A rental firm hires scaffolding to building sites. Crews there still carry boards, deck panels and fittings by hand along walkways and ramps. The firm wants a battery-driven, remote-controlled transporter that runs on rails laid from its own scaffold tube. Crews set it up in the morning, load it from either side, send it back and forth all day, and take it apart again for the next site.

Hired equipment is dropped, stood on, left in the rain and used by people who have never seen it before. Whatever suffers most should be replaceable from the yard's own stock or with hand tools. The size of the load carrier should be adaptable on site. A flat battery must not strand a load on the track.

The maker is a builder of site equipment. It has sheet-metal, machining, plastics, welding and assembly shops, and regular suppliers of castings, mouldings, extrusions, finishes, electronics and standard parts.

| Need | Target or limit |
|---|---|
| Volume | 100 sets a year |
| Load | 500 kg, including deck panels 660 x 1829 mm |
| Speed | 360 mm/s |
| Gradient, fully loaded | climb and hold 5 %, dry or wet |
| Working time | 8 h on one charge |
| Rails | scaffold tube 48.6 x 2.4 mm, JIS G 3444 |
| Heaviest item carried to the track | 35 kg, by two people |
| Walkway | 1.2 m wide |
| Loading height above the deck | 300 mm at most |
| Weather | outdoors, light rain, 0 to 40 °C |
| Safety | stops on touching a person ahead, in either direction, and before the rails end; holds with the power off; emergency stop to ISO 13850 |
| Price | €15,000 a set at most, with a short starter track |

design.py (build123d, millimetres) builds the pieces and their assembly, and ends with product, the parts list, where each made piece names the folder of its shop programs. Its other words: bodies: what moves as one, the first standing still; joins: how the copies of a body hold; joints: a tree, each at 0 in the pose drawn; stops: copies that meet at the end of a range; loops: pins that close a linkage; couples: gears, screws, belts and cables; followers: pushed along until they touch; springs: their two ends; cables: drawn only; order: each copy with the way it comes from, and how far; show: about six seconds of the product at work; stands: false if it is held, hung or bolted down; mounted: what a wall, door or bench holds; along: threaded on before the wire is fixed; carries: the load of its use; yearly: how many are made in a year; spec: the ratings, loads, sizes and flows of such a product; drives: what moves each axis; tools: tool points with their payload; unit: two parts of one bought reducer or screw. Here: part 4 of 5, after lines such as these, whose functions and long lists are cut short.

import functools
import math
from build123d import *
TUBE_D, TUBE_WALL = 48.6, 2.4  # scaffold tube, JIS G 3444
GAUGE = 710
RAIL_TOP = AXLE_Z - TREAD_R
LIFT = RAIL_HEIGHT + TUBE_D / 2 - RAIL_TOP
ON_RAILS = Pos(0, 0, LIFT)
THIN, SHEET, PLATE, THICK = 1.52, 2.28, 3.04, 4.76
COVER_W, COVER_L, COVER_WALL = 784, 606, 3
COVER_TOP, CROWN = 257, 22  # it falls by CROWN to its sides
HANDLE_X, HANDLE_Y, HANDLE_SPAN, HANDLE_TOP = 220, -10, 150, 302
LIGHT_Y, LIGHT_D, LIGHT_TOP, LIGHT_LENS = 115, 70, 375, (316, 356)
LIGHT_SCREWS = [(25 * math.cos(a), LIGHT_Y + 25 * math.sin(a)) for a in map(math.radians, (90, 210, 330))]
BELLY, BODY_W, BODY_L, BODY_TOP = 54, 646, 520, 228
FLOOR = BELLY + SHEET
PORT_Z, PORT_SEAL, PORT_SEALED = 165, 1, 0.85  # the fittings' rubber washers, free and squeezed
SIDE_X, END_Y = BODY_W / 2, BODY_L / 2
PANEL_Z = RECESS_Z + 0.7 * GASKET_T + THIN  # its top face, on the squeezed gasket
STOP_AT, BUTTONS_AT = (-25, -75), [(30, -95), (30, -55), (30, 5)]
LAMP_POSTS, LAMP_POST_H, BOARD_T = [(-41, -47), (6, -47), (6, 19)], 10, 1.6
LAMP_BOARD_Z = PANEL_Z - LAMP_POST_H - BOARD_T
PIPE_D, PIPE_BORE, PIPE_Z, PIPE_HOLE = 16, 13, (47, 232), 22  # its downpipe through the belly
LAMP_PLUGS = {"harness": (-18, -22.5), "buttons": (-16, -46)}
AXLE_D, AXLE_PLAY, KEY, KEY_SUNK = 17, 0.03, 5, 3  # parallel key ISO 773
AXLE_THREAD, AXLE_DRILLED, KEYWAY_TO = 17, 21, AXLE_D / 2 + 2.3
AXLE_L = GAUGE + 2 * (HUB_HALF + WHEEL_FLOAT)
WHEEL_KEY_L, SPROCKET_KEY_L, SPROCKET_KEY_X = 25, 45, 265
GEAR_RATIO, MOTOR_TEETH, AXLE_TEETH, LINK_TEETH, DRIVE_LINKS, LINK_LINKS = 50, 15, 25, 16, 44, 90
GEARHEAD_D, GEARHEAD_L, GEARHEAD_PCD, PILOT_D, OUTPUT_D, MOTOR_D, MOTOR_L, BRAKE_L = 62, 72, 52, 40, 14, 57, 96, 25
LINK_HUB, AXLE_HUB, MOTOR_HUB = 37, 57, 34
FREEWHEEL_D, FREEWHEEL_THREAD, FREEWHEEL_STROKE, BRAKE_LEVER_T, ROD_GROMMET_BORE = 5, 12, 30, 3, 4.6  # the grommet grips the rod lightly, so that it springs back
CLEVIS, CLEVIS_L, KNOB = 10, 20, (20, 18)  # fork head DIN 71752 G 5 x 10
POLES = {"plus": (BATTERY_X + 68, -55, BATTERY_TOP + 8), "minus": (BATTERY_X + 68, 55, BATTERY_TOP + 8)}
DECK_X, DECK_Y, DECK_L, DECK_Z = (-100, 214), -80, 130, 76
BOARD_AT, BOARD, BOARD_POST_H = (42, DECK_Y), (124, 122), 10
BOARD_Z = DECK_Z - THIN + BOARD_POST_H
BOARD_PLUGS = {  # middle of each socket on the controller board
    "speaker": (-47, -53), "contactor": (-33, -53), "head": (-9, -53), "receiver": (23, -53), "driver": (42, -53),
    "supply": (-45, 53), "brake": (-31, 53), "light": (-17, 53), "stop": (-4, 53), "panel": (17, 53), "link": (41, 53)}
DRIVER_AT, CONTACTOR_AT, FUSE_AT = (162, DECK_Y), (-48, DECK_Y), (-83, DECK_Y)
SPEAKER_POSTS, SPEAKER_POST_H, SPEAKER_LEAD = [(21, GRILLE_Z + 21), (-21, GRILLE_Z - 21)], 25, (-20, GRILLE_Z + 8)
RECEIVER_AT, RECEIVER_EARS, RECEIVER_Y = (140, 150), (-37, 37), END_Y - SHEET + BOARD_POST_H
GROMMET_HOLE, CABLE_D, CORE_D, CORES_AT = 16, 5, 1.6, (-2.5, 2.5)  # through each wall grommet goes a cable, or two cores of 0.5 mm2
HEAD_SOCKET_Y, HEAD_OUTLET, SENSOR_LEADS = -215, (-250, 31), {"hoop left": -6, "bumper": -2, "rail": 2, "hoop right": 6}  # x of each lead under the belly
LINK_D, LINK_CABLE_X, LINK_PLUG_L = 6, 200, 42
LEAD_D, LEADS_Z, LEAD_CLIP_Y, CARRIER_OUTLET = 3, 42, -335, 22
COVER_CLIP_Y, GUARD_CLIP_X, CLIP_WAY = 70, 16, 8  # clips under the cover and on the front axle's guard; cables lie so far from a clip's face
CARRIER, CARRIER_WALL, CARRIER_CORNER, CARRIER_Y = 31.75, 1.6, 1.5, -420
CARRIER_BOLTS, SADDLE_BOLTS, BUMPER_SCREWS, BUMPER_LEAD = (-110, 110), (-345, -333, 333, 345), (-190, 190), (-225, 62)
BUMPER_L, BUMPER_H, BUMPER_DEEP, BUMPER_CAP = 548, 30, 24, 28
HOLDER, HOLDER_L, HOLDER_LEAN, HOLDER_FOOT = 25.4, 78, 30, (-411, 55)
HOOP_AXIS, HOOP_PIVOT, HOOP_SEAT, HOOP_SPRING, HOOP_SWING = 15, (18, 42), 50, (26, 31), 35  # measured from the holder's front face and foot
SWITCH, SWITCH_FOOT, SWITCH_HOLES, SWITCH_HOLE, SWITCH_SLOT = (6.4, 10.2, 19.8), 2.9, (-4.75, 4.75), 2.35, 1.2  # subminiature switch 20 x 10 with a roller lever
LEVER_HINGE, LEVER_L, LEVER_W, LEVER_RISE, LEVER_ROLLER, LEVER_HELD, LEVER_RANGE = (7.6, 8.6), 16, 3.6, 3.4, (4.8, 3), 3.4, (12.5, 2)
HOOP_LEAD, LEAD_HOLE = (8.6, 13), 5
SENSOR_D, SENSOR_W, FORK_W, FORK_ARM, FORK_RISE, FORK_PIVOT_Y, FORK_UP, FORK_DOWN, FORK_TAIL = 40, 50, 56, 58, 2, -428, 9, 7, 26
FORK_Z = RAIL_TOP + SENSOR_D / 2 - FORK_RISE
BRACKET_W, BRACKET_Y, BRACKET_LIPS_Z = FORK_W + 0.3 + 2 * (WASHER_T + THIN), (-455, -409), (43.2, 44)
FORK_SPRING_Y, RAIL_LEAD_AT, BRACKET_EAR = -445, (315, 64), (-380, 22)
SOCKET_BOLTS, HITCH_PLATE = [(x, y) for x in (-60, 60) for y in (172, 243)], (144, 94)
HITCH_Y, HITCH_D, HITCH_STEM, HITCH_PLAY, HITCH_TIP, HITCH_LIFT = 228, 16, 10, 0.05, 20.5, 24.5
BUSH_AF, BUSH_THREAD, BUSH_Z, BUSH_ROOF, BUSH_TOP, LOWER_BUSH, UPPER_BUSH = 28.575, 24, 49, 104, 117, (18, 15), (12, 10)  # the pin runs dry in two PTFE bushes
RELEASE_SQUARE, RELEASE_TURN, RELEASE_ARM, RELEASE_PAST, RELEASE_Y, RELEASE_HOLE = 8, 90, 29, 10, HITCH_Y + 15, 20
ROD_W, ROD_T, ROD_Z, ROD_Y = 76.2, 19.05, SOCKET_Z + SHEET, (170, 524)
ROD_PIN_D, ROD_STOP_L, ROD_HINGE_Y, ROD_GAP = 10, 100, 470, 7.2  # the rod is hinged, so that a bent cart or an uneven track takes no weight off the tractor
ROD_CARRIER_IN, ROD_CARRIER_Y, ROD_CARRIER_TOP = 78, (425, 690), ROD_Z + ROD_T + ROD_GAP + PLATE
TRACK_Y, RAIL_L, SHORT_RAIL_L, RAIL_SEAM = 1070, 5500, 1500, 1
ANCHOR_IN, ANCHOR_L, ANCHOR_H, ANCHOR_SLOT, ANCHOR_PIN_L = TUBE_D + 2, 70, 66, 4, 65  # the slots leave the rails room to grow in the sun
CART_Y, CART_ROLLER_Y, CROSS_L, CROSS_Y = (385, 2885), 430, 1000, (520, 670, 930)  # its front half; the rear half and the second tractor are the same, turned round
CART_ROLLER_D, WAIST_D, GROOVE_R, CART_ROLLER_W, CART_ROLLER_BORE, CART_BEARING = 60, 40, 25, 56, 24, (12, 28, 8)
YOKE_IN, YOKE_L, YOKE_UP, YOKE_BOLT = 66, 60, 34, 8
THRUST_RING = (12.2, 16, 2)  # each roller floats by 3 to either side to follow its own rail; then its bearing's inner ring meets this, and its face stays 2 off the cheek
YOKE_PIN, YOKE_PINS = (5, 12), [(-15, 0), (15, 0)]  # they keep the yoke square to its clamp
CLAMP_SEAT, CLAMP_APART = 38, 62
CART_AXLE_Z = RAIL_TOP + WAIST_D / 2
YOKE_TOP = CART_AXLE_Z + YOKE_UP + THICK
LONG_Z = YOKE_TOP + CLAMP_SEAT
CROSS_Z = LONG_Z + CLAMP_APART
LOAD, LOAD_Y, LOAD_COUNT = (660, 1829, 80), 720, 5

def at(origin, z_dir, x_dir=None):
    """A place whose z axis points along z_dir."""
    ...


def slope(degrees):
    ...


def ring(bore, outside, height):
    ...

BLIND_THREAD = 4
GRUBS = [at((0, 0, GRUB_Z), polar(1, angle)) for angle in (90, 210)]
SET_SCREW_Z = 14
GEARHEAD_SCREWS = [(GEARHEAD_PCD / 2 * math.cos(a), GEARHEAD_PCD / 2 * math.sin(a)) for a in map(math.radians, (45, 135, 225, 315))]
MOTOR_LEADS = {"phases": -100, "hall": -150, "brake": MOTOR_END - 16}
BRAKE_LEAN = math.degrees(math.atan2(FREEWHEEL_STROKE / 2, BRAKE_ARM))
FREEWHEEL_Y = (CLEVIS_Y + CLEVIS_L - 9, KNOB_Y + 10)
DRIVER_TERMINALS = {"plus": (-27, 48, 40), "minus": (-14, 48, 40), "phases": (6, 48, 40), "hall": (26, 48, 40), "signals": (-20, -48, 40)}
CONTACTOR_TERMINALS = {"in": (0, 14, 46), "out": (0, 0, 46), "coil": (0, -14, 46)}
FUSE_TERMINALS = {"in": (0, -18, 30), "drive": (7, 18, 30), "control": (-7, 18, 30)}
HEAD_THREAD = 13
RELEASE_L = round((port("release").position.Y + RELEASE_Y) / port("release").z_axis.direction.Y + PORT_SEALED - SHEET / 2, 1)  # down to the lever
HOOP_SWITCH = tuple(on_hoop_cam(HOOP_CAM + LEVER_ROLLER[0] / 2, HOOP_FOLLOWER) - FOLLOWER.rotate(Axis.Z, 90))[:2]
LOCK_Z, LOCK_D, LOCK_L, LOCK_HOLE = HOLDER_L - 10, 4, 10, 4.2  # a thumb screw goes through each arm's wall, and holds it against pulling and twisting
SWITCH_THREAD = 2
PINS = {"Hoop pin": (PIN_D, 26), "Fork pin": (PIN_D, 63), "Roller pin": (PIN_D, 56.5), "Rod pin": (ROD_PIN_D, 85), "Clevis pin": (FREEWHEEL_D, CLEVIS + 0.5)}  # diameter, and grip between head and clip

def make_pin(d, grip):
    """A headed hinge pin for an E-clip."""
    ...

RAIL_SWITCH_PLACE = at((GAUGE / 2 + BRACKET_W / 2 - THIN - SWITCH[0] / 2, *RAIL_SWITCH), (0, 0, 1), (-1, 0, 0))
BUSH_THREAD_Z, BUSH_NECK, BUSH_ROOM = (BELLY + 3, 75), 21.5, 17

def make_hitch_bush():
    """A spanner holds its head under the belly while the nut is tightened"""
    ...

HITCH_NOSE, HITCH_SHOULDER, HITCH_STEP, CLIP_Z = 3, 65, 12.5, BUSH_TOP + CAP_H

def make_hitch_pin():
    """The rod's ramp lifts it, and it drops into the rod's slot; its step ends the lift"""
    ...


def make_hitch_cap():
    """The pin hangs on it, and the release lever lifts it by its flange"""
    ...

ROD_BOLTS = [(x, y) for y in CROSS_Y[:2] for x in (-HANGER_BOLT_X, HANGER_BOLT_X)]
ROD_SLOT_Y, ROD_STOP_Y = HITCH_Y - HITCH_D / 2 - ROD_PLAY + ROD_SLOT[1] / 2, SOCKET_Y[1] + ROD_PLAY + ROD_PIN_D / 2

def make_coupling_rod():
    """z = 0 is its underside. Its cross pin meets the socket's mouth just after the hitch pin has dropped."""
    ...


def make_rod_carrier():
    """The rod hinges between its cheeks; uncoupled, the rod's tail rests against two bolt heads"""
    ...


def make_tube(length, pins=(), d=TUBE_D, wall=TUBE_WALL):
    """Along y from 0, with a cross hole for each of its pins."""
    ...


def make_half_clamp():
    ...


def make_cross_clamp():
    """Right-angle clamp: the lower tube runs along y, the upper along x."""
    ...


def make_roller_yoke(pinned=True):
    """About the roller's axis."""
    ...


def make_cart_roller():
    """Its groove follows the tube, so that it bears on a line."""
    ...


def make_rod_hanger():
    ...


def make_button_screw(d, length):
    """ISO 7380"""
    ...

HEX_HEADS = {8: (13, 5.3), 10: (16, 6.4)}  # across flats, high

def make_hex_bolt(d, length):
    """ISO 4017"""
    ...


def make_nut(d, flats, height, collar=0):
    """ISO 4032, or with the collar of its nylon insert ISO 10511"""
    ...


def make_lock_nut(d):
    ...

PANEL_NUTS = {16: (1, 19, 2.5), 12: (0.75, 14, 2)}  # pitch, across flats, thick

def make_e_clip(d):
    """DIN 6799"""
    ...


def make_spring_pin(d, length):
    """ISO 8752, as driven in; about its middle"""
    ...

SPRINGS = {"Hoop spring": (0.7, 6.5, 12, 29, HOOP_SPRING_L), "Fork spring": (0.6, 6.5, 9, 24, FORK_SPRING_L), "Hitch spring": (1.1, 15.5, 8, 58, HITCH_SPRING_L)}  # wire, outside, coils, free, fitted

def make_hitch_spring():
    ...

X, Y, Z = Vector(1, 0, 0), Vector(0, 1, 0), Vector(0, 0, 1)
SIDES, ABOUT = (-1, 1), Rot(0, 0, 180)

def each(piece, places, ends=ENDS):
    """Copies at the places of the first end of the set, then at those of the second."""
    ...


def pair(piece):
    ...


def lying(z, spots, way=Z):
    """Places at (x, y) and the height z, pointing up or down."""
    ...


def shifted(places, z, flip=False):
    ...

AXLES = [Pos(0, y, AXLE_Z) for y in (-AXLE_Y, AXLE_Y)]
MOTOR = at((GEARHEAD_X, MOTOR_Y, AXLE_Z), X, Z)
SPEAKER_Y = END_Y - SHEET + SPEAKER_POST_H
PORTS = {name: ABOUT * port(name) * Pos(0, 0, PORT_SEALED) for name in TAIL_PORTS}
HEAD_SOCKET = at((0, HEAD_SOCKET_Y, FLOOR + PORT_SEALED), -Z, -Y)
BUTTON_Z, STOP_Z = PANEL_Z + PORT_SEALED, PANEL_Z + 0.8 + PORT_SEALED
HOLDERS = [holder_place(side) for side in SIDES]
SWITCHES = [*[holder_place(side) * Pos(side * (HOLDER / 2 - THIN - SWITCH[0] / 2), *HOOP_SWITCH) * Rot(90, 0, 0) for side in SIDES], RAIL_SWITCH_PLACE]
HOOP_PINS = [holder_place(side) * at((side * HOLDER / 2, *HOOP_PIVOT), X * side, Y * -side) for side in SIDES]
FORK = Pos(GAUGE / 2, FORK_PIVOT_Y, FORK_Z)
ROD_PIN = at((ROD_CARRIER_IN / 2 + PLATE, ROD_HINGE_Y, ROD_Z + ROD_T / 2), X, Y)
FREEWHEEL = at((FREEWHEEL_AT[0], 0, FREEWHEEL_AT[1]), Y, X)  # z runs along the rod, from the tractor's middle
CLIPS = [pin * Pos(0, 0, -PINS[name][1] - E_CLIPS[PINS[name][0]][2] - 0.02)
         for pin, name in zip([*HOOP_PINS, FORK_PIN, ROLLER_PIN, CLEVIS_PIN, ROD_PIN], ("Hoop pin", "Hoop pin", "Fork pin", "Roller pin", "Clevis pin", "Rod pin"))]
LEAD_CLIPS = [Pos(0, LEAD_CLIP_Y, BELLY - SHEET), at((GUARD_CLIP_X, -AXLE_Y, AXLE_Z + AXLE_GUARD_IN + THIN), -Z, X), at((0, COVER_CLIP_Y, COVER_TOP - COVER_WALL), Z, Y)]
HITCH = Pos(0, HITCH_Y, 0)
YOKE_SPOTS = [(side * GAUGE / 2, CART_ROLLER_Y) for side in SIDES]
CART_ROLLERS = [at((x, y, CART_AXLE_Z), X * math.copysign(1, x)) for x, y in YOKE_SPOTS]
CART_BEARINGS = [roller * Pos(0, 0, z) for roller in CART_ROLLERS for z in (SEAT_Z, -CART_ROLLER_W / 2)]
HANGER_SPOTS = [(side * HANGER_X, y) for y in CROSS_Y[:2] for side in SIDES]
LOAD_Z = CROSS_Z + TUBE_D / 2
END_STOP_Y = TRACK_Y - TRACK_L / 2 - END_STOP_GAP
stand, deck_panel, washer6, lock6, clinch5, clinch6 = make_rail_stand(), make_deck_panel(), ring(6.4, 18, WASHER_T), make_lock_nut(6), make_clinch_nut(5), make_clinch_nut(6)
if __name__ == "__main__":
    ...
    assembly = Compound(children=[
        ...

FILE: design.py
        *each(clinch6, lying(FLOOR + THICK, SOCKET_BOLTS)),  # Hitch plate nut
        *each(make_button_screw(6, 16), lying(BELLY - SHEET, SOCKET_BOLTS, -Z)),  # Hitch bolt
        *pair(HITCH * make_hitch_bush()),  # Hitch bush
        *pair(HITCH * Pos(0, 0, FLOOR + THICK) * make_nut(BUSH_THREAD, 36, 12)),  # Hitch nut
        *pair(HITCH * Pos(0, 0, BUSH_Z) * ring(HITCH_D, *LOWER_BUSH)),  # Lower pin bush
        *pair(HITCH * Pos(0, 0, BUSH_TOP - UPPER_BUSH[1]) * ring(HITCH_STEM, *UPPER_BUSH)),  # Upper pin bush
        *pair(HITCH * make_hitch_pin()),  # Hitch pin
        *pair(HITCH * Pos(0, 0, HITCH_SHOULDER) * make_hitch_spring()),  # Hitch spring
        *pair(HITCH * make_hitch_cap()),  # Hitch cap
        *pair(HITCH * Pos(0, 0, CLIP_Z) * make_e_clip(HITCH_STEM)),  # Hitch clip
        *pair(Pos(0, 0, ROD_Z) * make_coupling_rod()),  # Coupling rod
        *pair(at((0, ROD_STOP_Y, ROD_Z + ROD_T / 2), X, Z) * make_spring_pin(ROD_PIN_D, ROD_STOP_L)),  # Rod stop
        *pair(ROD_PIN * make_pin(*PINS["Rod pin"])),  # Rod pin
        *each(make_e_clip(ROD_PIN_D), CLIPS[5:]),  # Rod clip
        *pair(make_rod_carrier()),  # Rod carrier
        *each(make_rod_hanger(), [Pos(0, y, 0) for y in CROSS_Y[:2]]),  # Rod hanger
        *each(make_hex_bolt(8, 20), lying(ROD_CARRIER_TOP - PLATE, ROD_BOLTS, -Z)),  # Rod bolt
        *each(make_lock_nut(8), lying(ROD_CARRIER_TOP + THICK, ROD_BOLTS)),  # Rod nut
        *each(make_half_clamp(), [at((x, y, YOKE_TOP), Z, -X * x) for x, y in YOKE_SPOTS] + [at((x, y, CROSS_Z - CLAMP_SEAT), Z, Y) for x, y in HANGER_SPOTS]),  # Half clamp
        *each(make_hex_bolt(10, 16), lying(YOKE_TOP - THICK, YOKE_SPOTS, -Z) + lying(CROSS_Z - CLAMP_SEAT - THICK, HANGER_SPOTS, -Z)),  # Clamp bolt
        *each(make_roller_yoke(), [Pos(x, y, CART_AXLE_Z) for x, y in YOKE_SPOTS]),  # Roller yoke
        *each(make_spring_pin(*YOKE_PIN), [Pos(x + u, y + v, YOKE_TOP - THICK + YOKE_PIN[1] / 2) for x, y in YOKE_SPOTS for u, v in YOKE_PINS]),  # Yoke pin
        *each(ring(*THRUST_RING), [roller * Pos(0, 0, z) for roller in CART_ROLLERS for z in (YOKE_IN / 2 - THRUST_RING[2], -YOKE_IN / 2)]),  # Thrust ring
        *each(make_cart_roller(), CART_ROLLERS),  # Cart roller
        *each(ring(17.1, CART_BEARING[1], CART_BEARING[2]), CART_BEARINGS),  # Roller outer ring
        *each(ring(CART_BEARING[0], 17, CART_BEARING[2]), CART_BEARINGS),  # Roller inner ring
        *each(ring(YOKE_BOLT + 0.2, CART_BEARING[0], YOKE_IN), shifted(CART_ROLLERS, -YOKE_IN / 2)),  # Roller sleeve
        *each(make_hex_bolt(YOKE_BOLT, 90), shifted(CART_ROLLERS, YOKE_IN / 2 + THICK)),  # Roller bolt
        *each(make_lock_nut(YOKE_BOLT), shifted(CART_ROLLERS, -YOKE_IN / 2 - THICK, True)),  # Roller nut
        *each(make_tube(CART_Y[1] - CART_Y[0]), [Pos(-GAUGE / 2, CART_Y[0], LONG_Z)]),  # Long tube
        *each(make_cross_clamp(), [at((side * GAUGE / 2, y, LONG_Z + CLAMP_APART / 2), Z, -X * side) for y in CROSS_Y for side in SIDES]),  # Cross clamp
        *each(make_tube(CROSS_L), [Pos(CROSS_L / 2, y, CROSS_Z) * Rot(0, 0, 90) for y in CROSS_Y]),  # Cross tube
        *[ON_RAILS * Pos(0, LOAD_Y, LOAD_Z + k * LOAD[2]) * deck_panel for k in range(LOAD_COUNT)],  # Deck panel
    ])

# ======== the product


def made(name, material, finish, **more):
    return {name: {"folder": name.lower().replace(" ", "_"), "material": material, "finish": finish, **more}}


def unit(name, material, finish, grams, **more):
    return {"bought": name, "material": material, "finish": finish, "grams": grams, **more}


def stock(name, finish="stainless steel"):
    return {"bought": name, "finish": finish}


def thread(d, pitch, start, end, male=False):
    return {"male": male, "d": d, "pitch": pitch, "from": list(start), "to": list(end)}


def panel_nut(d):
    pitch, flats, thick = PANEL_NUTS[d]
    return unit(f"panel nut M{d} x {pitch}", "brass", "nickel", round(0.0085 * thick * (0.866 * flats ** 2 - 0.785 * d ** 2), 1), threads=[thread(d, pitch, (0, 0, 0), (0, 0, thick))])


def sprocket(teeth, bore, hub, grams):
    return unit(f"sprocket 06B-1, {teeth} teeth, bore {bore}, keyway {KEY}", "steel C45", "blackened steel", grams, threads=[thread(5, 0.8, (hub / 2, 0, SET_SCREW_Z), (bore / 2 + 2.3, 0, SET_SCREW_Z))])


ALU, STAINLESS, STEEL, WHITE = "aluminium 5052-H32", "stainless steel 304", "mild steel S235", "#f2f2f0"
GEARMOTOR = "brushless geared motor 24 V 125 W 3000 rpm with Hall encoder, planetary gearbox 62 mm 50:1 (16 N m), spring-applied brake 0.5 N m with release lever, its return spring (30 N at the rod) and its switch"
FLANGE_UNIT, LIGHT, STOP = "oval flanged bearing unit UFL003, shaft 17, sealed", "LED signal light 70 mm, red, 24 V 2 W, IP65", "sealed emergency stop switch 16 mm, 30 mm mushroom, turn to release, 2 NC, 3 A, IP65"
BUTTON, EDGE, SENSOR = "push button 16 mm, momentary, 3 A, IP65", "pressure-sensitive safety edge 30 x 24 with rail and end caps, NC, 24 V 1 A", "sealed subminiature roller lever microswitch, NO, 24 V 2 A, IP67"
LOCKED = " with nylon patch"  # against shaking loose
RELEASE, SCAFFOLD = "sealed quarter-turn latch M16 with T-handle, long housing, square 8", f"scaffold tube {TUBE_D} x {TUBE_WALL}, galvanised"
MAIN_SWITCH = "panel push button 12 mm, latching, flush, 2 A"
PIECES = {
    **made("Top cover", "ASA", WHITE + " plastic"), **made("Nose", "ASA", WHITE + " plastic"), **made("Tail", "ASA", WHITE + " plastic"), **made("Cover block", "ASA", WHITE + " plastic"),
    **made("End rib", "ASA", WHITE + " plastic"), **made("Side rib", "ASA", WHITE + " plastic"), **made("Drain spigot", "ASA", WHITE + " plastic"),
    **made("Chassis tray", ALU, WHITE + " paint"), **made("Right side plate", ALU, WHITE + " paint"), **made("Left side plate", ALU, WHITE + " paint"), **made("Support plate", ALU, WHITE + " paint"),
    **made("Skirt stay", ALU, "aluminium"), **made("Chain guard", ALU, "aluminium"), **made("Axle guard", ALU, "aluminium"), **made("Battery tray", ALU, "aluminium"), **made("Battery strap", ALU, "aluminium"), **made("Electronics deck", ALU, "aluminium"),
    **made("Handle beam", "aluminium 6061-T6", "aluminium"), **made("Control panel", ALU, "#33363b paint"), **made("Panel gasket", "foam", "black foam"), **made("Light gasket", "rubber EPDM", "grey rubber"),
    **made("Handle seal", "rubber EPDM", "black rubber"), **made("Carrier plug", "rubber EPDM", "black rubber"), **made("Carrier sleeve", "aluminium 6061-T6", "aluminium"),
    **made("Battery pad", "foam", "dark grey foam"), **made("Controller board", "FR4", "green"), **made("Lamp board", "FR4", "green"),
    **made("Axle", "steel C45", "zinc steel", threads=[thread(8, 1.25, (side * AXLE_L / 2, 0, 0), (side * (AXLE_L / 2 - AXLE_THREAD), 0, 0)) for side in SIDES]),
    **made("Wheel hub", "aluminium 6061-T6", "black anodised"), **made("Wheel core", "PA6-GF30", "black plastic"), **made("Tyre", "rubber CR", "black rubber"), **made("Flange ring", ALU, "black paint"),
    **made("Motor mount", STEEL, "zinc steel"), **made("Chain tensioner", "acetal (POM)", "white plastic"),
    **made("Freewheel rod", STAINLESS, "stainless steel", threads=[thread(FREEWHEEL_D, 0.8, (0, 0, z), (0, 0, z + way * FREEWHEEL_THREAD), True) for z, way in ((0, 1), (FREEWHEEL_Y[1] - FREEWHEEL_Y[0], -1))]),
    **made("Carrier bar", "aluminium 6063-T6", "#dcdee0 aluminium"), **made("Holder saddle", STAINLESS, "stainless steel"), **made("Hoop holder", STAINLESS, "stainless steel"),
    **made("Hoop socket", "PA12", "dark grey plastic"), **made("Hoop arm", "aluminium 6061-T6", "aluminium"), **made("Sensor bracket", STAINLESS, "stainless steel"), **made("Sensor fork", STAINLESS, "stainless steel"),
    **made("Nut plate", "brass C260", "brass", threads=[thread(SWITCH_THREAD, 0.4, (x, 0, 0), (x, 0, SHEET)) for x in SWITCH_HOLES]),
    **made("Sensor roller", "acetal (POM)", "black plastic"), **{k: v for name in SPRINGS for k, v in made(name, STAINLESS, "stainless steel").items()},
    **made("Hitch socket", STEEL, "zinc steel"), **made("Hitch pin", "stainless steel 303", "stainless steel"), **made("Coupling rod", "aluminium 6061-T6", "aluminium"),
    **made("Hitch bush", "free-cutting steel 11SMnPb30", "zinc steel", threads=[thread(BUSH_THREAD, 1.5, *[(0, 0, z) for z in BUSH_THREAD_Z], True)]),
    **made("Hitch cap", "free-cutting steel 11SMnPb30", "zinc steel"), **made("Hitch plate", ALU, "aluminium"), **made("Release lever", STEEL, "zinc steel"), **made("Rod carrier", STEEL, "zinc steel"),
    **made("Rod hanger", STEEL, "zinc steel"), **made("Roller yoke", STEEL, "zinc steel"), **made("Cart roller", "steel C45", "zinc steel"),
    **made("Rail stand", "galvanised steel DX51D", "zinc steel"), **made("End stop", "galvanised steel DX51D", "zinc steel"), **made("Rail anchor", "galvanised steel DX51D", "zinc steel"),
    "Rail": unit(SCAFFOLD + ", with pin holes, 5.5 m", "steel", "zinc steel", 15020), "Short rail": unit(SCAFFOLD + ", with pin holes, 1.5 m", "steel", "zinc steel", 4100),
    "Rail joint": unit(f"inner joint for scaffold tube {TUBE_D}, with pin holes, 300 long", "steel", "zinc steel", 680),
    "Rail pin": unit("slotted spring pin ISO 8752 8 x 50, heavy duty, zinc flake", "spring steel", "zinc steel", 11), "Rod stop": unit("slotted spring pin ISO 8752 10 x 100, heavy duty, zinc flake", "spring steel", "zinc steel", 37),
    "Anchor pin": unit(f"slotted spring pin ISO 8752 8 x {ANCHOR_PIN_L}, heavy duty, zinc flake", "spring steel", "zinc steel", 15),
    "Yoke pin": unit("slotted spring pin ISO 8752 5 x 12, heavy duty, zinc flake", "spring steel", "zinc steel", 1.1), "Thrust ring": unit("spacer ring 12.2 x 16 x 2", "steel", "zinc steel", 1.3),
    "Long tube": unit(SCAFFOLD + ", 2.5 m", "steel", "zinc steel", 6820), "Cross tube": unit(SCAFFOLD + ", 1 m", "steel", "zinc steel", 2730),
    **{name: unit(f"wrapped composite bush {d} x {size[0]} x {size[1]}", "mild steel strip with sintered bronze and PTFE lining", "tin-plated steel", grams)
       for name, d, size, grams in (("Lower pin bush", HITCH_D, LOWER_BUSH, 6), ("Upper pin bush", HITCH_STEM, UPPER_BUSH, 2.6))},
    "Cross clamp": unit("right-angle scaffold clamp 48.6", "steel", "#b5a755 zinc steel", 700),
    "Half clamp": unit("single scaffold clamp 48.6, base tapped M10, with two pin holes", "steel", "#b5a755 zinc steel", 380, threads=[thread(10, 1.5, (0, 0, 0), (0, 0, 13))]),
    "Deck panel": unit("scaffold deck panel 660 x 1829", "aluminium", "#b4b8bc aluminium", 14000, prop=True),
    "Gearhead": unit(GEARMOTOR, "steel", "steel", 950, threads=[thread(5, 0.8, (x, y, 0), (x, y, -12)) for x, y in GEARHEAD_SCREWS]), "Output shaft": unit(GEARMOTOR, "steel", "bright steel", 450),
    "Motor stator": unit(GEARMOTOR, "steel", "black paint", 850), "Motor rotor": unit(GEARMOTOR, "steel", "bright steel", 380), "Brake": unit(GEARMOTOR, "steel", "zinc steel", 190),
    "Brake lever": unit(GEARMOTOR, "steel", "zinc steel", 50),
    "Clevis": unit("fork head DIN 71752 G 5 x 10" + LOCKED, "steel", "zinc steel", 9, threads=[thread(FREEWHEEL_D, 0.8, (0, 0, CLEVIS_L), (0, 0, CLEVIS))]),
    "Freewheel knob": unit("mushroom knob 20, tapped M5, self-locking", "PA6", "black plastic", 4, threads=[thread(FREEWHEEL_D, 0.8, (0, 0, 0), (0, 0, 13))]),
    "Rod grommet": unit("EPDM sealing grommet 16, for a rod of 5 mm, with silicone grease", "rubber EPDM", "black rubber", 1.5), "Tail bush": unit("TPE snap bush 12 x 5.2", "TPE", "black rubber", 0.5),
    "Bearing housing": unit(FLANGE_UNIT, "zinc", "zinc steel", 65), "Bearing outer ring": unit(FLANGE_UNIT, "bearing steel 100Cr6", "bright steel", 28),
    "Bearing inner ring": unit(FLANGE_UNIT, "bearing steel 100Cr6", "bright steel", 32, threads=[thread(4, 0.7, (grub * Pos(0, 0, 14)).position, (grub * Pos(0, 0, AXLE_D / 2)).position) for grub in GRUBS]),
    "Link sprocket": sprocket(LINK_TEETH, AXLE_D, LINK_HUB, 195), "Axle sprocket": sprocket(AXLE_TEETH, AXLE_D, AXLE_HUB, 530), "Motor sprocket": sprocket(MOTOR_TEETH, OUTPUT_D, MOTOR_HUB, 170),
    "Link chain": unit(f"roller chain 06B-1, {LINK_LINKS} pitches", "steel", "grey steel", 350), "Drive chain": unit(f"roller chain 06B-1, {DRIVE_LINKS} pitches", "steel", "grey steel", 172),
    "Sprocket key": unit(f"parallel key DIN6885 A 5 x 5 x {SPROCKET_KEY_L}", "steel C45", "steel", 9), "Wheel key": unit(f"parallel key DIN6885 A 5 x 5 x {WHEEL_KEY_L}", "steel C45", "steel", 5),
    "Axle seal": unit("V-ring seal for a 26 mm shaft", "rubber NBR", "black rubber", 3), "Lid seal": unit("self-adhesive EPDM foam tape 9 x 6, 2.2 m", "foam", "black foam", 18),
    "Corner seal": unit("silicone sealant, neutral cure", "silicone", "light grey rubber", 1.2), "Lead clip": unit("self-adhesive cable clip 28 x 19", "PA6", "black plastic", 2),
    "Wall grommet": unit("split EPDM sealing grommet 16, for a cable of 5 mm", "rubber EPDM", "black rubber", 1.5), "Twin grommet": unit("split EPDM sealing grommet 16, for 2 leads of 1.6 mm", "rubber EPDM", "black rubber", 1.5),
    "Carrier grommet": unit("EPDM grommet 22 x 17", "rubber EPDM", "black rubber", 1.5), "Release grommet": unit("EPDM grommet 20 x 14", "rubber EPDM", "black rubber", 1.5),
    "Drain grommet": unit("EPDM grommet 22, for a tube of 16 mm", "rubber EPDM", "black rubber", 1.5), "Drain pipe": unit(f"rigid PVC tube {PIPE_D} x {PIPE_BORE}, {PIPE_Z[1] - PIPE_Z[0]} long", "PVC", "grey plastic", 18),
    "Lead grommet": unit("EPDM grommet 5 x 3", "rubber EPDM", "black rubber", 0.2),
    "Battery": unit("LiFePO4 battery 25.6 V 15 Ah, with protection board and thermistor", "ABS", "#24408e plastic", 3500),
    "Motor driver": unit("brushless motor driver 24 V, 10 A, 20 A peak, with current limit", "aluminium", "black paint", 330),
    "Contactor": unit("DC contactor 24 V 30 A, coil 24 V 1.8 W, with mirror contact", "PA6", "black plastic", 70), "Fuse holder": unit("two-way blade fuse holder 32 V, with a 20 A and a 5 A fuse", "PA6", "dark red plastic", 40),
    "Main switch": unit(MAIN_SWITCH, STAINLESS, "stainless steel", 5, threads=[thread(12, 0.75, (0, 0, 0), (0, 0, -12), True)]), "Main button": unit(MAIN_SWITCH, STAINLESS, "stainless steel", 0.8),
    "Speaker": unit("waterproof loudspeaker 52 x 52, 32 ohm 1 W", "PP", "black plastic", 45), "Radio receiver": unit("potted remote control receiver 429 MHz, 5 V 0.2 W", "ABS", "light grey plastic", 35),
    **{name: unit(f"sealed panel socket M16, front mounting, {pins}", "zinc", "nickel", 10, threads=[thread(16, 1, (0, 0, 0), (0, 0, -9), True), thread(16, 1, (0, 0, 1.5), (0, 0, 7), True)])
       for name, pins in (("Link socket", "7 female contacts, 5 A"), ("Charge socket", "2 female contacts, 7 A"))},
    **{name: unit(kind, "zinc", "black paint", grams, threads=[thread(16, 1, (0, 0, 2), (0, 0, 7))])
       for name, kind, grams in (("Socket cap", "sealing cap M16", 5), ("Link plug", "sealed cable plug M16, 7 male contacts, 5 A", 30))},
    "Head socket": unit("sealed panel socket M16, rear mounting, 8 female contacts, 3 A", "zinc", "nickel", 12, threads=[thread(16, 1, (0, 0, 0), (0, 0, HEAD_THREAD), True)]),
    "Head plug": unit("sealed angled cable plug M16, 8 male contacts, 3 A, for 4 leads", "zinc", "black paint", 35, threads=[thread(16, 1, (0, 0, -5), (0, 0, 0))]),
    "Socket nut": panel_nut(16), "Button nut": panel_nut(16), "Switch nut": panel_nut(12),
    **{name: unit(f"EPDM sealing washer {size} x {PORT_SEAL}", "rubber EPDM", "black rubber", 0.2) for name, size in (("Socket seal", "16 x 19"), ("Button seal", "16 x 19"), ("Switch seal", "12 x 15"))},
    "Release body": unit(RELEASE, "zinc", "black paint", 42, threads=[thread(16, 1, (0, 0, 0), (0, 0, -12), True)]),
    "Release handle": unit(RELEASE, "zinc", "black paint", 120, threads=[thread(5, 0.8, (0, 0, 0.3 - SHEET - RELEASE_L), (0, 0, 10 - RELEASE_L))]),
    "Thumb screw": unit(f"knurled thumb screw DIN 653 M{LOCK_D} x {LOCK_L}" + LOCKED, "stainless steel", "stainless steel", 6, threads=[thread(LOCK_D, 0.7, (0, 0, 0), (0, 0, -LOCK_L), True)]),
    "Lamp post": unit("blind clinch standoff M3 x 10, stainless", "stainless steel", "stainless steel", 0.9, threads=[thread(3, 0.5, (0, 0, LAMP_POST_H), (0, 0, LAMP_POST_H - BLIND_THREAD))]),
    "Handle": unit(f"oval pull handle 26 x 17, {HANDLE_SPAN} centres, M8", "aluminium", "#a9abad aluminium", 230, threads=[thread(8, 1.25, (0, y, 0), (0, y, 16)) for y in (-HANDLE_SPAN / 2, HANDLE_SPAN / 2)]),
    "Signal light base": unit(LIGHT, "PC", WHITE + " plastic", 100, threads=[thread(4, 0.7, (x, y - LIGHT_Y, 0), (x, y - LIGHT_Y, 12)) for x, y in LIGHT_SCREWS]),
    "Signal light lens": unit(LIGHT, "PC", "#d0200f plastic", 45), "Signal light LEDs": unit(LIGHT, "FR4", "white plastic", 10), "Signal light cap": unit(LIGHT, "PC", WHITE + " plastic", 25),
    "Emergency stop body": unit(STOP, "PA6", "black plastic", 12, threads=[thread(16, 1, (0, 0, 0), (0, 0, -10), True)]), "Emergency stop head": unit(STOP, "PA6", "#d42a2a plastic", 7),
    "Stop disc": unit("self-adhesive emergency stop legend disc 45 mm", "PC", "#e8c020 plastic", 1),
    "Button body": unit(BUTTON, "PA6", "black plastic", 7, threads=[thread(16, 1, (0, 0, 0), (0, 0, -10), True)]),
    "Run button": unit(BUTTON, "PC", "#35b060 plastic", 1), "Reset button": unit(BUTTON, "PC", "#c08a20 plastic", 1), "Light pipe": unit("panel light pipe 3 x 7.5", "PC", "light grey plastic", 0.1),
    "Bumper rail": unit(EDGE, "aluminium", "aluminium", 170, threads=[thread(4, 0.7, (x, 0, 0), (x, -9, 0)) for x in BUMPER_SCREWS]),
    "Bumper strip": unit(EDGE, "rubber EPDM", "#26282a rubber", 140), "Bumper cap": unit(EDGE, "rubber EPDM", "#26282a rubber", 15),
    "Hoop": unit("soft nylon tube 10 x 8, plasticised, black, UV resistant, 1 m", "PA12", "black plastic", 30),
    "Sensor switch": unit(SENSOR, "PBT", "black plastic", 3),
    "Switch lever": unit(SENSOR, "stainless spring steel 301", "stainless steel", 0.3),
    **{name: unit(f"headed hinge pin {d} x {grip} with E-clip groove", "stainless steel", "stainless steel", round(0.0063 * d ** 2 * (grip + d))) for name, (d, grip) in PINS.items()},
    "Roller outer ring": stock("BEARING 6001", "bright steel"), "Roller inner ring": stock("BEARING 6001", "bright steel"),  # sealed on both sides
    "Roller sleeve": unit(f"ground spacer sleeve 8.2 x 12 g6 x {YOKE_IN}", "steel", "zinc steel", 29),
    "Tensioner spacer": unit("aluminium spacer 6.4 x 12 x 20", "aluminium", "aluminium", 4.4),
    **{name: unit("large washer ISO7093 M6, 18 x 1.6", "stainless steel", "stainless steel", 3) for name in ("Tensioner washer", "Mount washer")},
    "Axle washer": unit("large washer ISO7093 M8, 24 x 2", "steel", "black zinc steel", 6), "Release washer": unit("large washer ISO7093 M5, 15 x 1.2", "stainless steel", "stainless steel", 1.5),
    **{name: unit("sealed blind rivet 4 x 9.5, dome, aluminium, grip 3 to 5", "aluminium", "aluminium", 0.7, set=True) for name in ("Chassis rivet", "Stay rivet", "Deck rivet", "Guard rivet")},
    **{name: stock(size, "black zinc steel") for size, names in {
        "ISO7380 M5x50" + LOCKED: ["Wheel bolt"], "ISO4032 M5": ["Wheel nut"], "ISO7380 M8x16" + LOCKED: ["Axle screw"],
        "ISO4026 M4x6" + LOCKED: ["Bearing set screw"], "ISO4026 M5x8" + LOCKED: ["Sprocket set screw"]}.items() for name in names},
    **{name: stock(size, "zinc steel") for size, names in {
        "ISO4017 M8x20": ["Rod bolt"], "ISO10511 M8": ["Rod nut", "Roller nut"], "ISO4017 M10x16" + LOCKED: ["Clamp bolt"], "ISO4017 M8x90": ["Roller bolt"],
        "ISO4035 M24x1.5" + LOCKED: ["Hitch nut"]}.items() for name in names},
    **{name: stock(size) for size, names in {
        "ISO7380 M3x5" + LOCKED: ["Lamp board screw"], "ISO7380 M3x6" + LOCKED: ["Spring screw"], "ISO7380 M3x8" + LOCKED: ["Board screw", "Speaker screw", "Receiver screw"], "ISO7380 M3x12": ["Panel screw"],
        "ISO7380 M4x14" + LOCKED: ["Light screw"], "ISO7380 M4x10" + LOCKED: ["Guard screw", "Deck screw", "Nose screw", "Skirt screw", "Bumper screw"], "ISO7380 M5x8" + LOCKED: ["Side screw"],
        "ISO7380 M5x10" + LOCKED: ["Release screw"], "ISO7380 M6x10" + LOCKED: ["Support bolt"], "ISO7380 M6x12" + LOCKED: ["Mount bolt"], "ISO7380 M6x16" + LOCKED: ["Hitch bolt"],
        "ISO7380 M6x20": ["Bearing bolt"], "ISO7380 M6x55": ["Tensioner bolt"],
        "ISO7380 M8x20" + LOCKED: ["Handle screw"], "ISO10642 M5x30" + LOCKED: ["Cover screw"], "ISO4762 M2x10" + LOCKED: ["Switch screw"], "ISO4762 M4x40" + LOCKED: ["Saddle bolt"], "ISO4762 M5x12" + LOCKED: ["Gearhead screw"],
        "ISO4762 M5x45": ["Carrier bolt"], "ISO10511 M3": ["Panel nut"], "ISO4032 M4": ["Saddle nut"], "ISO10511 M5": ["Carrier nut"],
        "ISO10511 M6": ["Bearing nut", "Battery nut", "Tensioner nut"], "CLINCH M4": ["Nose nut", "Stay nut", "Guard nut", "Deck nut"], "CLINCH M5": ["Cover nut", "Side nut"],
        "CLINCH M6": ["Support nut", "Mount nut", "Hitch plate nut"], "STUD M6x16": ["Battery stud"], "STANDOFF M3x10": ["Board post", "Receiver post"], "STANDOFF M3x25": ["Speaker post"],
        "INSERT M4x6": ["Socket insert"], "DIN6799 4": ["Pin clip"], "DIN6799 8": ["Hitch clip", "Rod clip"]}.items() for name in names},
    "Fork washer": stock("NYLON M6", "white plastic"),
    "Spring nut": stock("CLINCH M3"),  # the hardened kind, for stainless sheet
}
COUNTS = {name: count for count, names in {  # at one end of the set; of stands and deck panels, all
    2: "Skirt stay, Stay nut, Side nut, Side screw, End rib, Side rib, Axle, Sprocket key, Link sprocket, Guard nut, Guard screw, Battery pad, Speaker post, Speaker screw, Receiver post, Receiver screw, Handle beam, "
       "Handle, Skirt screw, Run button, Carrier bolt, Carrier nut, Bumper cap, Bumper screw, Holder saddle, Hoop holder, Hoop spring, Hoop socket, Hoop pin, Hoop arm, Thumb screw, "
       "Socket insert, Rod hanger, Battery stud, Battery nut, Carrier plug, Wall grommet, Fork washer, Roller yoke, Cart roller, Roller sleeve, Roller bolt, Roller nut, "
       "Axle guard, Rail pin, Rail anchor, Anchor pin",
    3: "Lead clip, Twin grommet, Lead grommet, Light screw, Lamp post, Lamp board screw, Button body, Sensor switch, Switch lever, Nut plate, Cross tube",
    4: "Spring nut, Spring screw, Cover nut, Stay rivet, Bearing housing, Bearing outer ring, Bearing inner ring, Wheel key, Sprocket set screw, Gearhead screw, Axle seal, Wheel hub, Wheel core, Tyre, Axle washer, Axle screw, Deck rivet, "
       "Cover block, Handle screw, Cover screw, Panel screw, Panel nut, Button nut, Button seal, Socket seal, Socket nut, Saddle bolt, Saddle nut, Guard rivet, Rod bolt, Rod nut, Tensioner washer, Handle seal, "
       "Mount nut, Mount washer, Mount bolt, Support nut, Support bolt, Hitch plate nut, Hitch bolt, Roller outer ring, Roller inner ring, Thrust ring, Yoke pin",
    5: "Deck panel, Pin clip", 6: "Carrier sleeve, Nose nut, Nose screw, Switch screw, Board post, Board screw, Half clamp, Clamp bolt, Cross clamp",
    8: "Corner seal, Bearing set screw, Bearing bolt, Bearing nut, Flange ring, Deck nut, Deck screw",
    9: "Light pipe", 10: "Rail stand", 20: "Chassis rivet", 48: "Wheel bolt, Wheel nut"}.items() for name in names.split(", ")}


def every(*names):
    return [f"{name}-{k + 1}" for name in names for k in range(COUNTS.get(name, 1))]


def share(k, parts, *names):
    """The k-th of so many equal shares of each piece's copies."""
    return [f"{name}-{n + 1}" for name in names for n in range(k * COUNTS[name] // parts, (k + 1) * COUNTS[name] // parts)]


def some(name, *numbers):
    return [f"{name}-{n}" for n in numbers]


class Point(list):
    """A place at the first end of the set; any other list of three numbers is a direction."""


def up(*point):
    """A point of the tractor or cart, as it stands on the rails."""
    return Point(round(v, 3) for v in Vector(*point) + Z * LIFT)

def twin(entry, key=None):
    """An entry of the product, as it is at the other end of the set."""
    if isinstance(entry, dict):
        return {twin(word): twin(value, word) for word, value in entry.items()}
    if isinstance(entry, list):
        if len(entry) == 3 and all(isinstance(v, (int, float)) for v in entry):
            return [-entry[0], round(sum(CART_Y) * isinstance(entry, Point) - entry[1], 4), entry[2]]
        return [twin(item) for item in entry]
    if not isinstance(entry, str):
        return entry
    name, _, number = entry.rpartition("-")
    if name in PIECES:
        count = COUNTS.get(name, 1)
        return f"{name}-{(int(number) + count - 1) % (2 * count) + 1}"
    return "second " + entry if key == "group" or entry in ("chassis", "coupling", *MOVING) else entry.replace("@", "@second ")


def twice(entries):
    return [*entries, *twin(entries)]


def spot(place, *point):
    return (place * Pos(*point)).position


def way_of(place):
    return place.z_axis.direction


ON_AXLE = ("Axle", "Sprocket key", "Wheel key", "Link sprocket", "Bearing inner ring", "Bearing set screw", "Axle seal", "Wheel hub", "Wheel core", "Tyre", "Flange ring", "Wheel bolt", "Wheel nut", "Axle washer", "Axle screw")
BUTTONS = {"forward button": "Run button-1", "reverse button": "Run button-2", "reset button": "Reset button-1"}
LEVERS = {"left hoop switch": "Hoop socket-1", "right hoop switch": "Hoop socket-2", "rail switch": "Sensor fork-1"}  # and the cam that presses each
MOVING = {
    **{name: [f"Switch lever-{k + 1}"] for k, name in enumerate(LEVERS)},
    "front axle": share(0, 2, *ON_AXLE) + ["Sprocket set screw-1"], "rear axle": share(1, 2, *ON_AXLE) + ["Axle sprocket-1", *some("Sprocket set screw", 2, 3)],
    "gearhead output": ["Output shaft-1", "Motor sprocket-1", "Sprocket set screw-4"], "motor rotor": ["Motor rotor-1"],
    "brake lever": ["Brake lever-1"], "freewheel": every("Freewheel rod", "Freewheel knob", "Clevis", "Clevis pin") + ["Pin clip-5"],
    "hoop": every("Hoop socket", "Socket insert", "Thumb screw", "Hoop arm", "Hoop"),
    "rail sensor": ["Sensor fork-1", "Spring nut-4", "Spring screw-4", "Roller pin-1", "Pin clip-4"], "sensor roller": ["Sensor roller-1"],
    "hitch pin": every("Hitch pin", "Hitch cap", "Hitch clip"), "release handle": every("Release handle", "Release lever", "Release washer", "Release screw"), "rod": every("Coupling rod", "Rod stop"),
    "stop button": ["Emergency stop head-1"], "main switch": ["Main button-1"], **{name: [copy] for name, copy in BUTTONS.items()},
    **{f"cart roller {k + 1}": share(k, 2, "Cart roller", "Roller outer ring") for k in range(2)}}
CART = twice(every("Rod carrier", "Rod pin", "Rod clip", "Rod hanger", "Rod bolt", "Rod nut", "Half clamp", "Clamp bolt", "Roller yoke", "Yoke pin", "Thrust ring", "Roller inner ring", "Roller sleeve", "Roller bolt", "Roller nut",
                   "Long tube", "Cross clamp", "Cross tube")) + every("Deck panel")
MOUNTED = every("Rail stand") + twice(every("End stop", "Rail anchor"))
TRACK = twice(every("Rail", "Short rail", "Rail joint", "Rail pin", "Anchor pin")) + MOUNTED
END_BODIES = {"chassis": [copy for copy in every(*PIECES) if not any(copy in body for body in (TRACK, CART, *MOVING.values()))], **MOVING}
BODIES = {"track": TRACK, "cart": CART, **END_BODIES, **twin(END_BODIES)}
LOADED = twice(["Cross tube-3"])


def joined(how, copies, *others):
    """Each copy to the next of the others, which share them equally."""
    return [[copy, others[k * len(others) // len(copies)], how] for k, copy in enumerate(copies)]


JOINS = twice([
    *joined("press", every("Cover nut", "Nose nut", "Support nut", "Receiver post", "Speaker post", "Battery stud"), "Chassis tray-1"), *joined("press", every("Deck nut", "Board post"), "Electronics deck-1"),
    *joined("press", every("Stay nut"), *every("Skirt stay")), *joined("press", every("Guard nut"), "Chain guard-1"), *joined("press", every("Lamp post"), "Control panel-1"),
    *joined("press", every("Side nut"), *every("Left side plate", "Right side plate")), *joined("press", every("Mount nut"), "Motor mount-1"), *joined("press", every("Hitch plate nut"), "Hitch plate-1"),
    *joined("press", every("Lower pin bush", "Upper pin bush"), "Hitch bush-1"), *joined("press", every("Rod stop"), "Coupling rod-1"), *joined("press", every("Drain pipe"), "Drain grommet-1"),
    *joined("glue", every("Light pipe", "Stop disc"), "Control panel-1"), *joined("glue", every("Corner seal"), "Chassis tray-1"), *joined("glue", every("Lead clip"), "Support plate-1", "Axle guard-1", "Top cover-1"),
    *joined("press", every("Carrier plug"), "Carrier bar-1"), *[join for pin in ("Rail pin", "Anchor pin") for join in joined("press", every(pin), *every("Short rail", "Rail"))],
    *joined("press", every("Yoke pin"), *every("Roller yoke")), *joined("press", every("Yoke pin"), *some("Half clamp", 1, 2)),
    *joined("press", every("Spring nut"), *every("Hoop holder", "Sensor bracket", "Sensor fork")), *joined("press", every("Roller outer ring"), *every("Cart roller")),
    *joined("press", every("Axle seal"), *every("Wheel hub")), *joined("overmould", every("Wheel core"), *every("Wheel hub")), *joined("glue", every("Tyre"), *every("Wheel core")),
    *joined("glue", every("Cover block", "End rib", "Side rib", "Handle seal", "Drain spigot"), "Top cover-1"), *joined("glue", every("Lid seal"), "Chassis tray-1"),
    *joined("glue", every("Battery pad"), "Battery tray-1", "Battery strap-1"),
    *joined("weld", every("Hoop holder"), *every("Holder saddle")),  # TIG
    *joined("crimp", every("Hoop arm"), "Hoop-1"),
    *joined("press", every("Socket insert"), *every("Hoop socket")),  # melted in
    *joined("clamp", every("Half clamp"), *some("Long tube", 1, 2), *some("Cross tube", 1, 1, 2, 2)), *joined("clamp", every("Cross clamp"), *every("Cross tube")),
    *joined("clamp", every("Cross clamp"), *some("Long tube", 1, 2) * len(CROSS_Y))]) + [
    *joined("rests", ["Rail-1"] * 5 + ["Rail-2"] * 5, *some("Rail stand", 2, 4, 6, 8, 10, 1, 3, 5, 7, 9)),
    *joined("rests", ["Deck panel-1"] * 2, *LOADED), *joined("rests", every("Deck panel")[1:], *every("Deck panel")[:-1])]

BUMPER_Y = CARRIER_Y - CARRIER / 2 - BUMPER_DEEP + 1
TRAVEL = [END_STOP_Y - BUMPER_Y, 2 * TRACK_Y - END_STOP_Y - sum(CART_Y) + BUMPER_Y]  # from end stop to end stop; on site more rails are joined on


def meets(face, y, z):
    """Degrees that a flat face, so far above its pivot, turns until it meets an edge at y, z from the pivot."""
    return round(math.degrees(math.acos(face / math.hypot(y, z)) - math.atan2(abs(y), z)), 1)


FORK_LIFT, FORK_DROP = [meets(FORK_UP, y - FORK_PIVOT_Y, z - FORK_Z) for y, z in zip(BRACKET_Y, BRACKET_LIPS_Z)]
ROD_LIFT, ROD_DROOP = meets(ROD_T / 2, ROD_HINGE_Y - ROD_CARRIER_Y[0], ROD_T / 2 + ROD_GAP), -meets(ROD_T / 2 + ROD_GAP - HEX_HEADS[8][1], ROD_Y[1] - ROD_HINGE_Y, ROD_T / 2)


def joint(name, kind, on, place, axis, **more):
    return {"name": name, "type": kind, "on": on, "moves": more.pop("moves", name), "at": up(place), "axis": list(axis), **more}


COUPLING = joint("coupling", "slide", "chassis", (0, HITCH_Y, ROD_Z), Y, moves="cart", range=[0, 120], after={"release handle": RELEASE_TURN}, comes_out=True, lifts_off=True)
JOINTS = [joint("travel", "slide", "track", (0, 0, RAIL_TOP), Y, moves="chassis", range=TRAVEL, lifts_off=True), COUPLING, {**twin(COUPLING), "on": "cart", "moves": twin("chassis"), "axis": list(Y)}] + twice([
    joint("front axle", "hinge", "chassis", AXLES[0].position, X), joint("rear axle", "hinge", "chassis", AXLES[1].position, X),
    joint("gearhead output", "hinge", "chassis", MOTOR.position, X), joint("motor rotor", "hinge", "chassis", MOTOR.position, X),
    joint("hoop", "hinge", "chassis", (0, *tuple(HOOP_PINS[0].position)[1:]), -X, range=[0, HOOP_SWING]),  # the hoop bends, so each arm can give way by itself; one body
    joint("rail sensor", "hinge", "chassis", FORK.position, X, range=[-FORK_LIFT, FORK_DROP]), joint("sensor roller", "hinge", "rail sensor", spot(FORK, 0, -FORK_ARM, FORK_RISE), X),
    *[joint(name, "hinge", "chassis", spot(switch, 0, *LEVER_HINGE), -switch.x_axis.direction, range=[round(LEVER_HELD - end, 1) for end in LEVER_RANGE]) for name, switch in zip(LEVERS, SWITCHES)],
    joint("release handle", "hinge", "chassis", PORTS["release"].position, way_of(PORTS["release"]), range=[0, RELEASE_TURN], holds_by="hand"),
    joint("brake lever", "hinge", "chassis", MOTOR.position, -X, range=[0, math.ceil(2 * BRAKE_LEAN)], holds_by=["Brake lever-1", "Brake-1"]),  # by the return spring in the brake
    joint("freewheel", "slide", "chassis", spot(FREEWHEEL, 0, 0, END_Y), Y, range=[0, FREEWHEEL_STROKE]),
    joint("hitch pin", "slide", "chassis", (0, HITCH_Y, BELLY), Z, range=[0, HITCH_LIFT]),
    joint("stop button", "slide", "chassis", (*STOP_AT, PANEL_Z), -Z, range=[0, 4], holds_by=["Emergency stop head-1", "Emergency stop body-1"]),  # it latches, and is released by a twist
    joint("main switch", "slide", "chassis", PORTS["switch"].position, -way_of(PORTS["switch"]), range=[0, 1.5], holds_by=["Main button-1", "Main switch-1"]),
    *[joint(name, "slide", "chassis", (*place, PANEL_Z), -Z, range=[0, 1.5]) for name, place in zip(BUTTONS, BUTTONS_AT)],
    joint("rod", "hinge", "cart", (0, ROD_HINGE_Y, ROD_Z + ROD_T / 2), X, range=[-ROD_LIFT, ROD_DROOP]),
    *[joint(f"cart roller {k + 1}", "hinge", "cart", roller.position, X) for k, roller in enumerate(CART_ROLLERS)]])


def lead(d, colour, *corners, on=("chassis",) * 3):
    """A cable from one body over a second to a third, along straight runs, its corners rounded as far as the runs allow, to five diameters."""
    corners = [Vector(c) for c in corners]
    ways = [(b - a).normalized() for a, b in zip(corners, corners[1:])]
    runs = [(b - a).length / (1 if k in (0, len(ways) - 1) else 2) for k, (a, b) in enumerate(zip(corners, corners[1:]))]
    points = [(corners[0], ways[0])]
    for k, corner in enumerate(corners[1:-1]):
        cut = min(5 * d * slope(ways[k].get_angle(ways[k + 1]) / 2) + d, runs[k], runs[k + 1])
        points += [(corner - ways[k] * cut, ways[k]), (corner + ways[k + 1] * cut, ways[k + 1])]
    points.append((corners[-1], ways[-1]))
    points = [p for p, before in zip(points, [None, *points]) if not before or (p[0] - before[0]).length > 0.5]
    bodies = [on[0], *[on[1]] * (len(points) - 2), on[2]]
    return {"d": d, "finish": colour + " rubber", "through": [[body, up(p), [round(v, 4) for v in way]] for body, (p, way) in zip(bodies, points)]}


def arch(d, colour, start, height, end, *via):
    """Up from one terminal, across at a height and down to another."""
    return lead(d, colour, start, *[(x, y, height) for x, y, *_ in (start, *via, end)], end)


def terminal(origin, terminals, name):
    return tuple(Vector(*origin, DECK_Z) + terminals[name])


def plug(name, pin=0):
    """A socket of the controller board, or its pin so far from the middle."""
    return tuple(Vector(*BOARD_AT, BOARD_Z + BOARD_T) + BOARD_PLUGS[name] + X * pin)


def from_tail(d, colour, name, aside, end, *via):
    """From the back of a tail fitting through its grommet, and down to a terminal."""
    start, inside = spot(PORTS[name], 0, aside, -23 if name == "switch" else -15), spot(PORTS[name], 0, aside, -70)
    return lead(d, colour, start, inside, *via, (*end[:2], via[-1][2]), end)


def from_cover(d, name, aside, *start):
    """Through the clip under the cover, and down in a loop to its socket."""
    y, z, end = COVER_CLIP_Y + aside, COVER_TOP - COVER_WALL - CLIP_WAY, plug(name)
    return lead(d, "grey", *start, (45 + aside, y, z), (-95 - aside, y, z), (-95 - aside, 30 + aside, 180), (end[0], 20 + aside, 150), (*end[:2], 135), end)


def from_head(name, y, *start):
    """A sensor's lead: along the inside of the carrier, out at y from its middle, and back under the support plate into the head's plug."""
    x, high, (outlet, low) = SENSOR_LEADS[name], 68, HEAD_OUTLET
    side = math.copysign(1, x)
    return lead(LEAD_D, "grey", *start, (side * 90, *start[-1][1:]), (side * 35, CARRIER_Y + y, high), (x, CARRIER_Y + y, high), (x, CARRIER_Y + y, LEADS_Z),
                (x, LEAD_CLIP_Y + 25, LEADS_Z), (x, outlet - 25, low), (x, outlet, low))


driver, contactor, fuse = [functools.partial(terminal, *pair) for pair in ((DRIVER_AT, DRIVER_TERMINALS), (CONTACTOR_AT, CONTACTOR_TERMINALS), (FUSE_AT, FUSE_TERMINALS))]
motor = {name: tuple(spot(MOTOR, 23 if name == "brake" else MOTOR_D / 2 + 5, 0, z)) for name, z in MOTOR_LEADS.items()}
HOOP_LEADS = [[tuple(spot(holder, side * x, HOOP_LEAD[0], z)) for x, z in ((HOLDER / 2 - THIN - SWITCH[0], HOOP_SWITCH[1] + 5.5), (-8, HOOP_LEAD[1]))] for holder, side in zip(HOLDERS, SIDES)]
RAIL_LEAD = tuple(spot(RAIL_SWITCH_PLACE, SWITCH[0] / 2, 4.5, 0))
# Rails: battery 25.6 V -> 20 A fuse -> contactor -> driver (2.5 mm2, 20 A peak) -> motor phases. Battery -> 5 A fuse -> main switch -> controller (0.5 mm2, 1 A), which makes 5 V, 0.5 A.
# The charge socket, 2.5 A, lies behind the 5 A fuse and ahead of the main switch.
# The stop circuit has two channels of opposite polarity, each of which alone drops the contactor and the brake; a short from one to the other trips a fuse.
# Channel A feeds them 24 V: freewheel switch, the emergency stop's first contact, left hoop switch, bumper, rail switch, right hoop switch, and the other tractor's A through a force-guided relay.
# Channel B is their return: the emergency stop's second contact, and the other tractor's B through a second such relay. Each controller also opens the B that it sends, whenever its A is open.
# The link cable crosses A and B over, behind diodes, beside the bus: neither tractor runs alone, so the leading end is always guarded; by hand each rolls while its freewheel knob is held out.
# A tripped sensor blocks only the way toward it. On a command to back away, by radio or button, a third such relay bridges that head's four sensors and with its other pole ties the driver to reverse.
# The controller reads each contact of the loops, the break contacts of the three relays and the contactor's mirror contact, tries B at each start, and locks out if any two disagree.
# Motor's Hall encoder -> driver; driver's speed, direction, enable and pulses, receiver, lamp board with the three buttons, signal light and speaker -> controller. No two of its sockets are alike.
CABLES = [
    arch(4, "red", POLES["plus"], 205, fuse("in")), arch(4, "black", POLES["minus"], 200, driver("minus"), (60, 20)),
    arch(4, "red", fuse("drive"), 140, contactor("in")), arch(4, "red", contactor("out"), 150, driver("plus"), (60, -70)),
    from_tail(CORE_D, "red", "switch", CORES_AT[0], fuse("control"), (-70, 120, PORT_Z)), from_tail(CORE_D, "red", "switch", CORES_AT[1], plug("supply", -2), (-20, 120, PORT_Z)),
    from_tail(CORE_D, "red", "charge", CORES_AT[1], fuse("control"), (-85, 120, PORT_Z)), from_tail(CORE_D, "black", "charge", CORES_AT[0], POLES["minus"], (-100, 170, 200)),
    arch(CORE_D, "black", driver("minus"), 134, plug("supply", 2), (100, -5), (20, -5)),
    arch(4, "grey", plug("contactor"), 142, contactor("coil")), arch(4, "grey", plug("brake"), 160, motor["brake"], (60, 15)), arch(CABLE_D, "grey", plug("driver"), 140, driver("signals")),
    arch(7, "black", driver("phases"), 170, motor["phases"]), arch(CABLE_D, "black", driver("hall"), 186, motor["hall"]),
    from_tail(CABLE_D, "grey", "link", 0, plug("link"), (90, 150, 180)),
    *[lead(CORE_D, colour, (SPEAKER_LEAD[0], 9 - SPEAKER_Y, z), (SPEAKER_LEAD[0], -200, z), (*pin[:2], z), pin)
      for colour, z, pin in (("red", SPEAKER_LEAD[1] + CORES_AT[0], plug("speaker", -1.25)), ("black", SPEAKER_LEAD[1] + CORES_AT[1], plug("speaker", 1.25)))],
    lead(CABLE_D, "grey", (RECEIVER_AT[0], 4 - RECEIVER_Y, RECEIVER_AT[1]), (RECEIVER_AT[0], -210, RECEIVER_AT[1]), (*plug("receiver")[:2], RECEIVER_AT[1]), plug("receiver")),
    # one service loop between the axles, so that the cover can be lifted by 150 and unplugged; it is too short to reach a chain
    from_cover(4, "light", 5, (0, LIGHT_Y, LIGHT_LENS[0] - 3), (0, LIGHT_Y, 225), (50, LIGHT_Y, 225)),
    from_cover(CABLE_D, "panel", 0, (*LAMP_PLUGS["harness"], LAMP_BOARD_Z), (*LAMP_PLUGS["harness"], 206), (45, 25, 206)),
    from_cover(CABLE_D, "stop", -5, (*STOP_AT, STOP_Z - 34), (*STOP_AT, 190), (10, -25, 190), (40, 10, 220)),
    *[arch(2.5, "blue", (*place, BUTTON_Z - 27), 210 - 4 * k, (*LAMP_PLUGS["buttons"], LAMP_BOARD_Z)) for k, place in enumerate(BUTTONS_AT)],
    arch(LINK_D, "grey", tuple(spot(HEAD_SOCKET, 0, 0, -12)), LEAD_CLIPS[1].position.Z + CLIP_WAY, plug("head")),
    from_head("hoop left", 0, *HOOP_LEADS[0]), from_head("hoop right", 0, *HOOP_LEADS[1]),
    from_head("bumper", -4, (BUMPER_LEAD[0], CARRIER_Y - CARRIER / 2, BUMPER_LEAD[1]), (BUMPER_LEAD[0], CARRIER_Y - 6, BUMPER_LEAD[1])),
    from_head("rail", -4, RAIL_LEAD, (RAIL_LEAD_AT[0], *RAIL_LEAD[1:]), *[(RAIL_LEAD_AT[0], y, RAIL_LEAD_AT[1]) for y in (CARRIER_Y + 40, CARRIER_Y - 8)])]
# tied under the cross tubes and along a long tube, with a loop at each plug
UNDER_TUBES = CROSS_Z - TUBE_D / 2 - LINK_D / 2
LINK_ENDS = [spot(PORTS["link"], 0, 0, LINK_PLUG_L), spot(PORTS["link"], 0, 0, LINK_PLUG_L + 60), (LINK_CABLE_X, 400, 60), (LINK_CABLE_X, CROSS_Y[0] - 50, UNDER_TUBES), (LINK_CABLE_X, CROSS_Y[2], UNDER_TUBES)]
LINK_SIDE = [((GAUGE - TUBE_D - LINK_D) / 2, y, LONG_Z) for y in (CROSS_Y[2] + 200, sum(CART_Y) - CROSS_Y[2] - 200)] + [(LINK_CABLE_X, sum(CART_Y) - CROSS_Y[2], UNDER_TUBES)]
LINK_CABLE = lead(LINK_D, "black", *LINK_ENDS, *LINK_SIDE, *[(-x, sum(CART_Y) - y, z) for x, y, z in LINK_ENDS[::-1]], on=("chassis", "cart", twin("chassis")))


def put(copies, way=None, travel=30, **more):
    """A step of the order: one copy, all copies of a piece, or a list."""
    if isinstance(copies, str):
        copies = every(copies) if copies in PIECES else [copies]
    return {"put": copies, **({"from": list(way), "travel": travel} if way else {}), **more}


def group(name, steps, way, travel=60, **more):
    return [{"group": name, "steps": steps}, put("@" + name, way, travel, **more)]
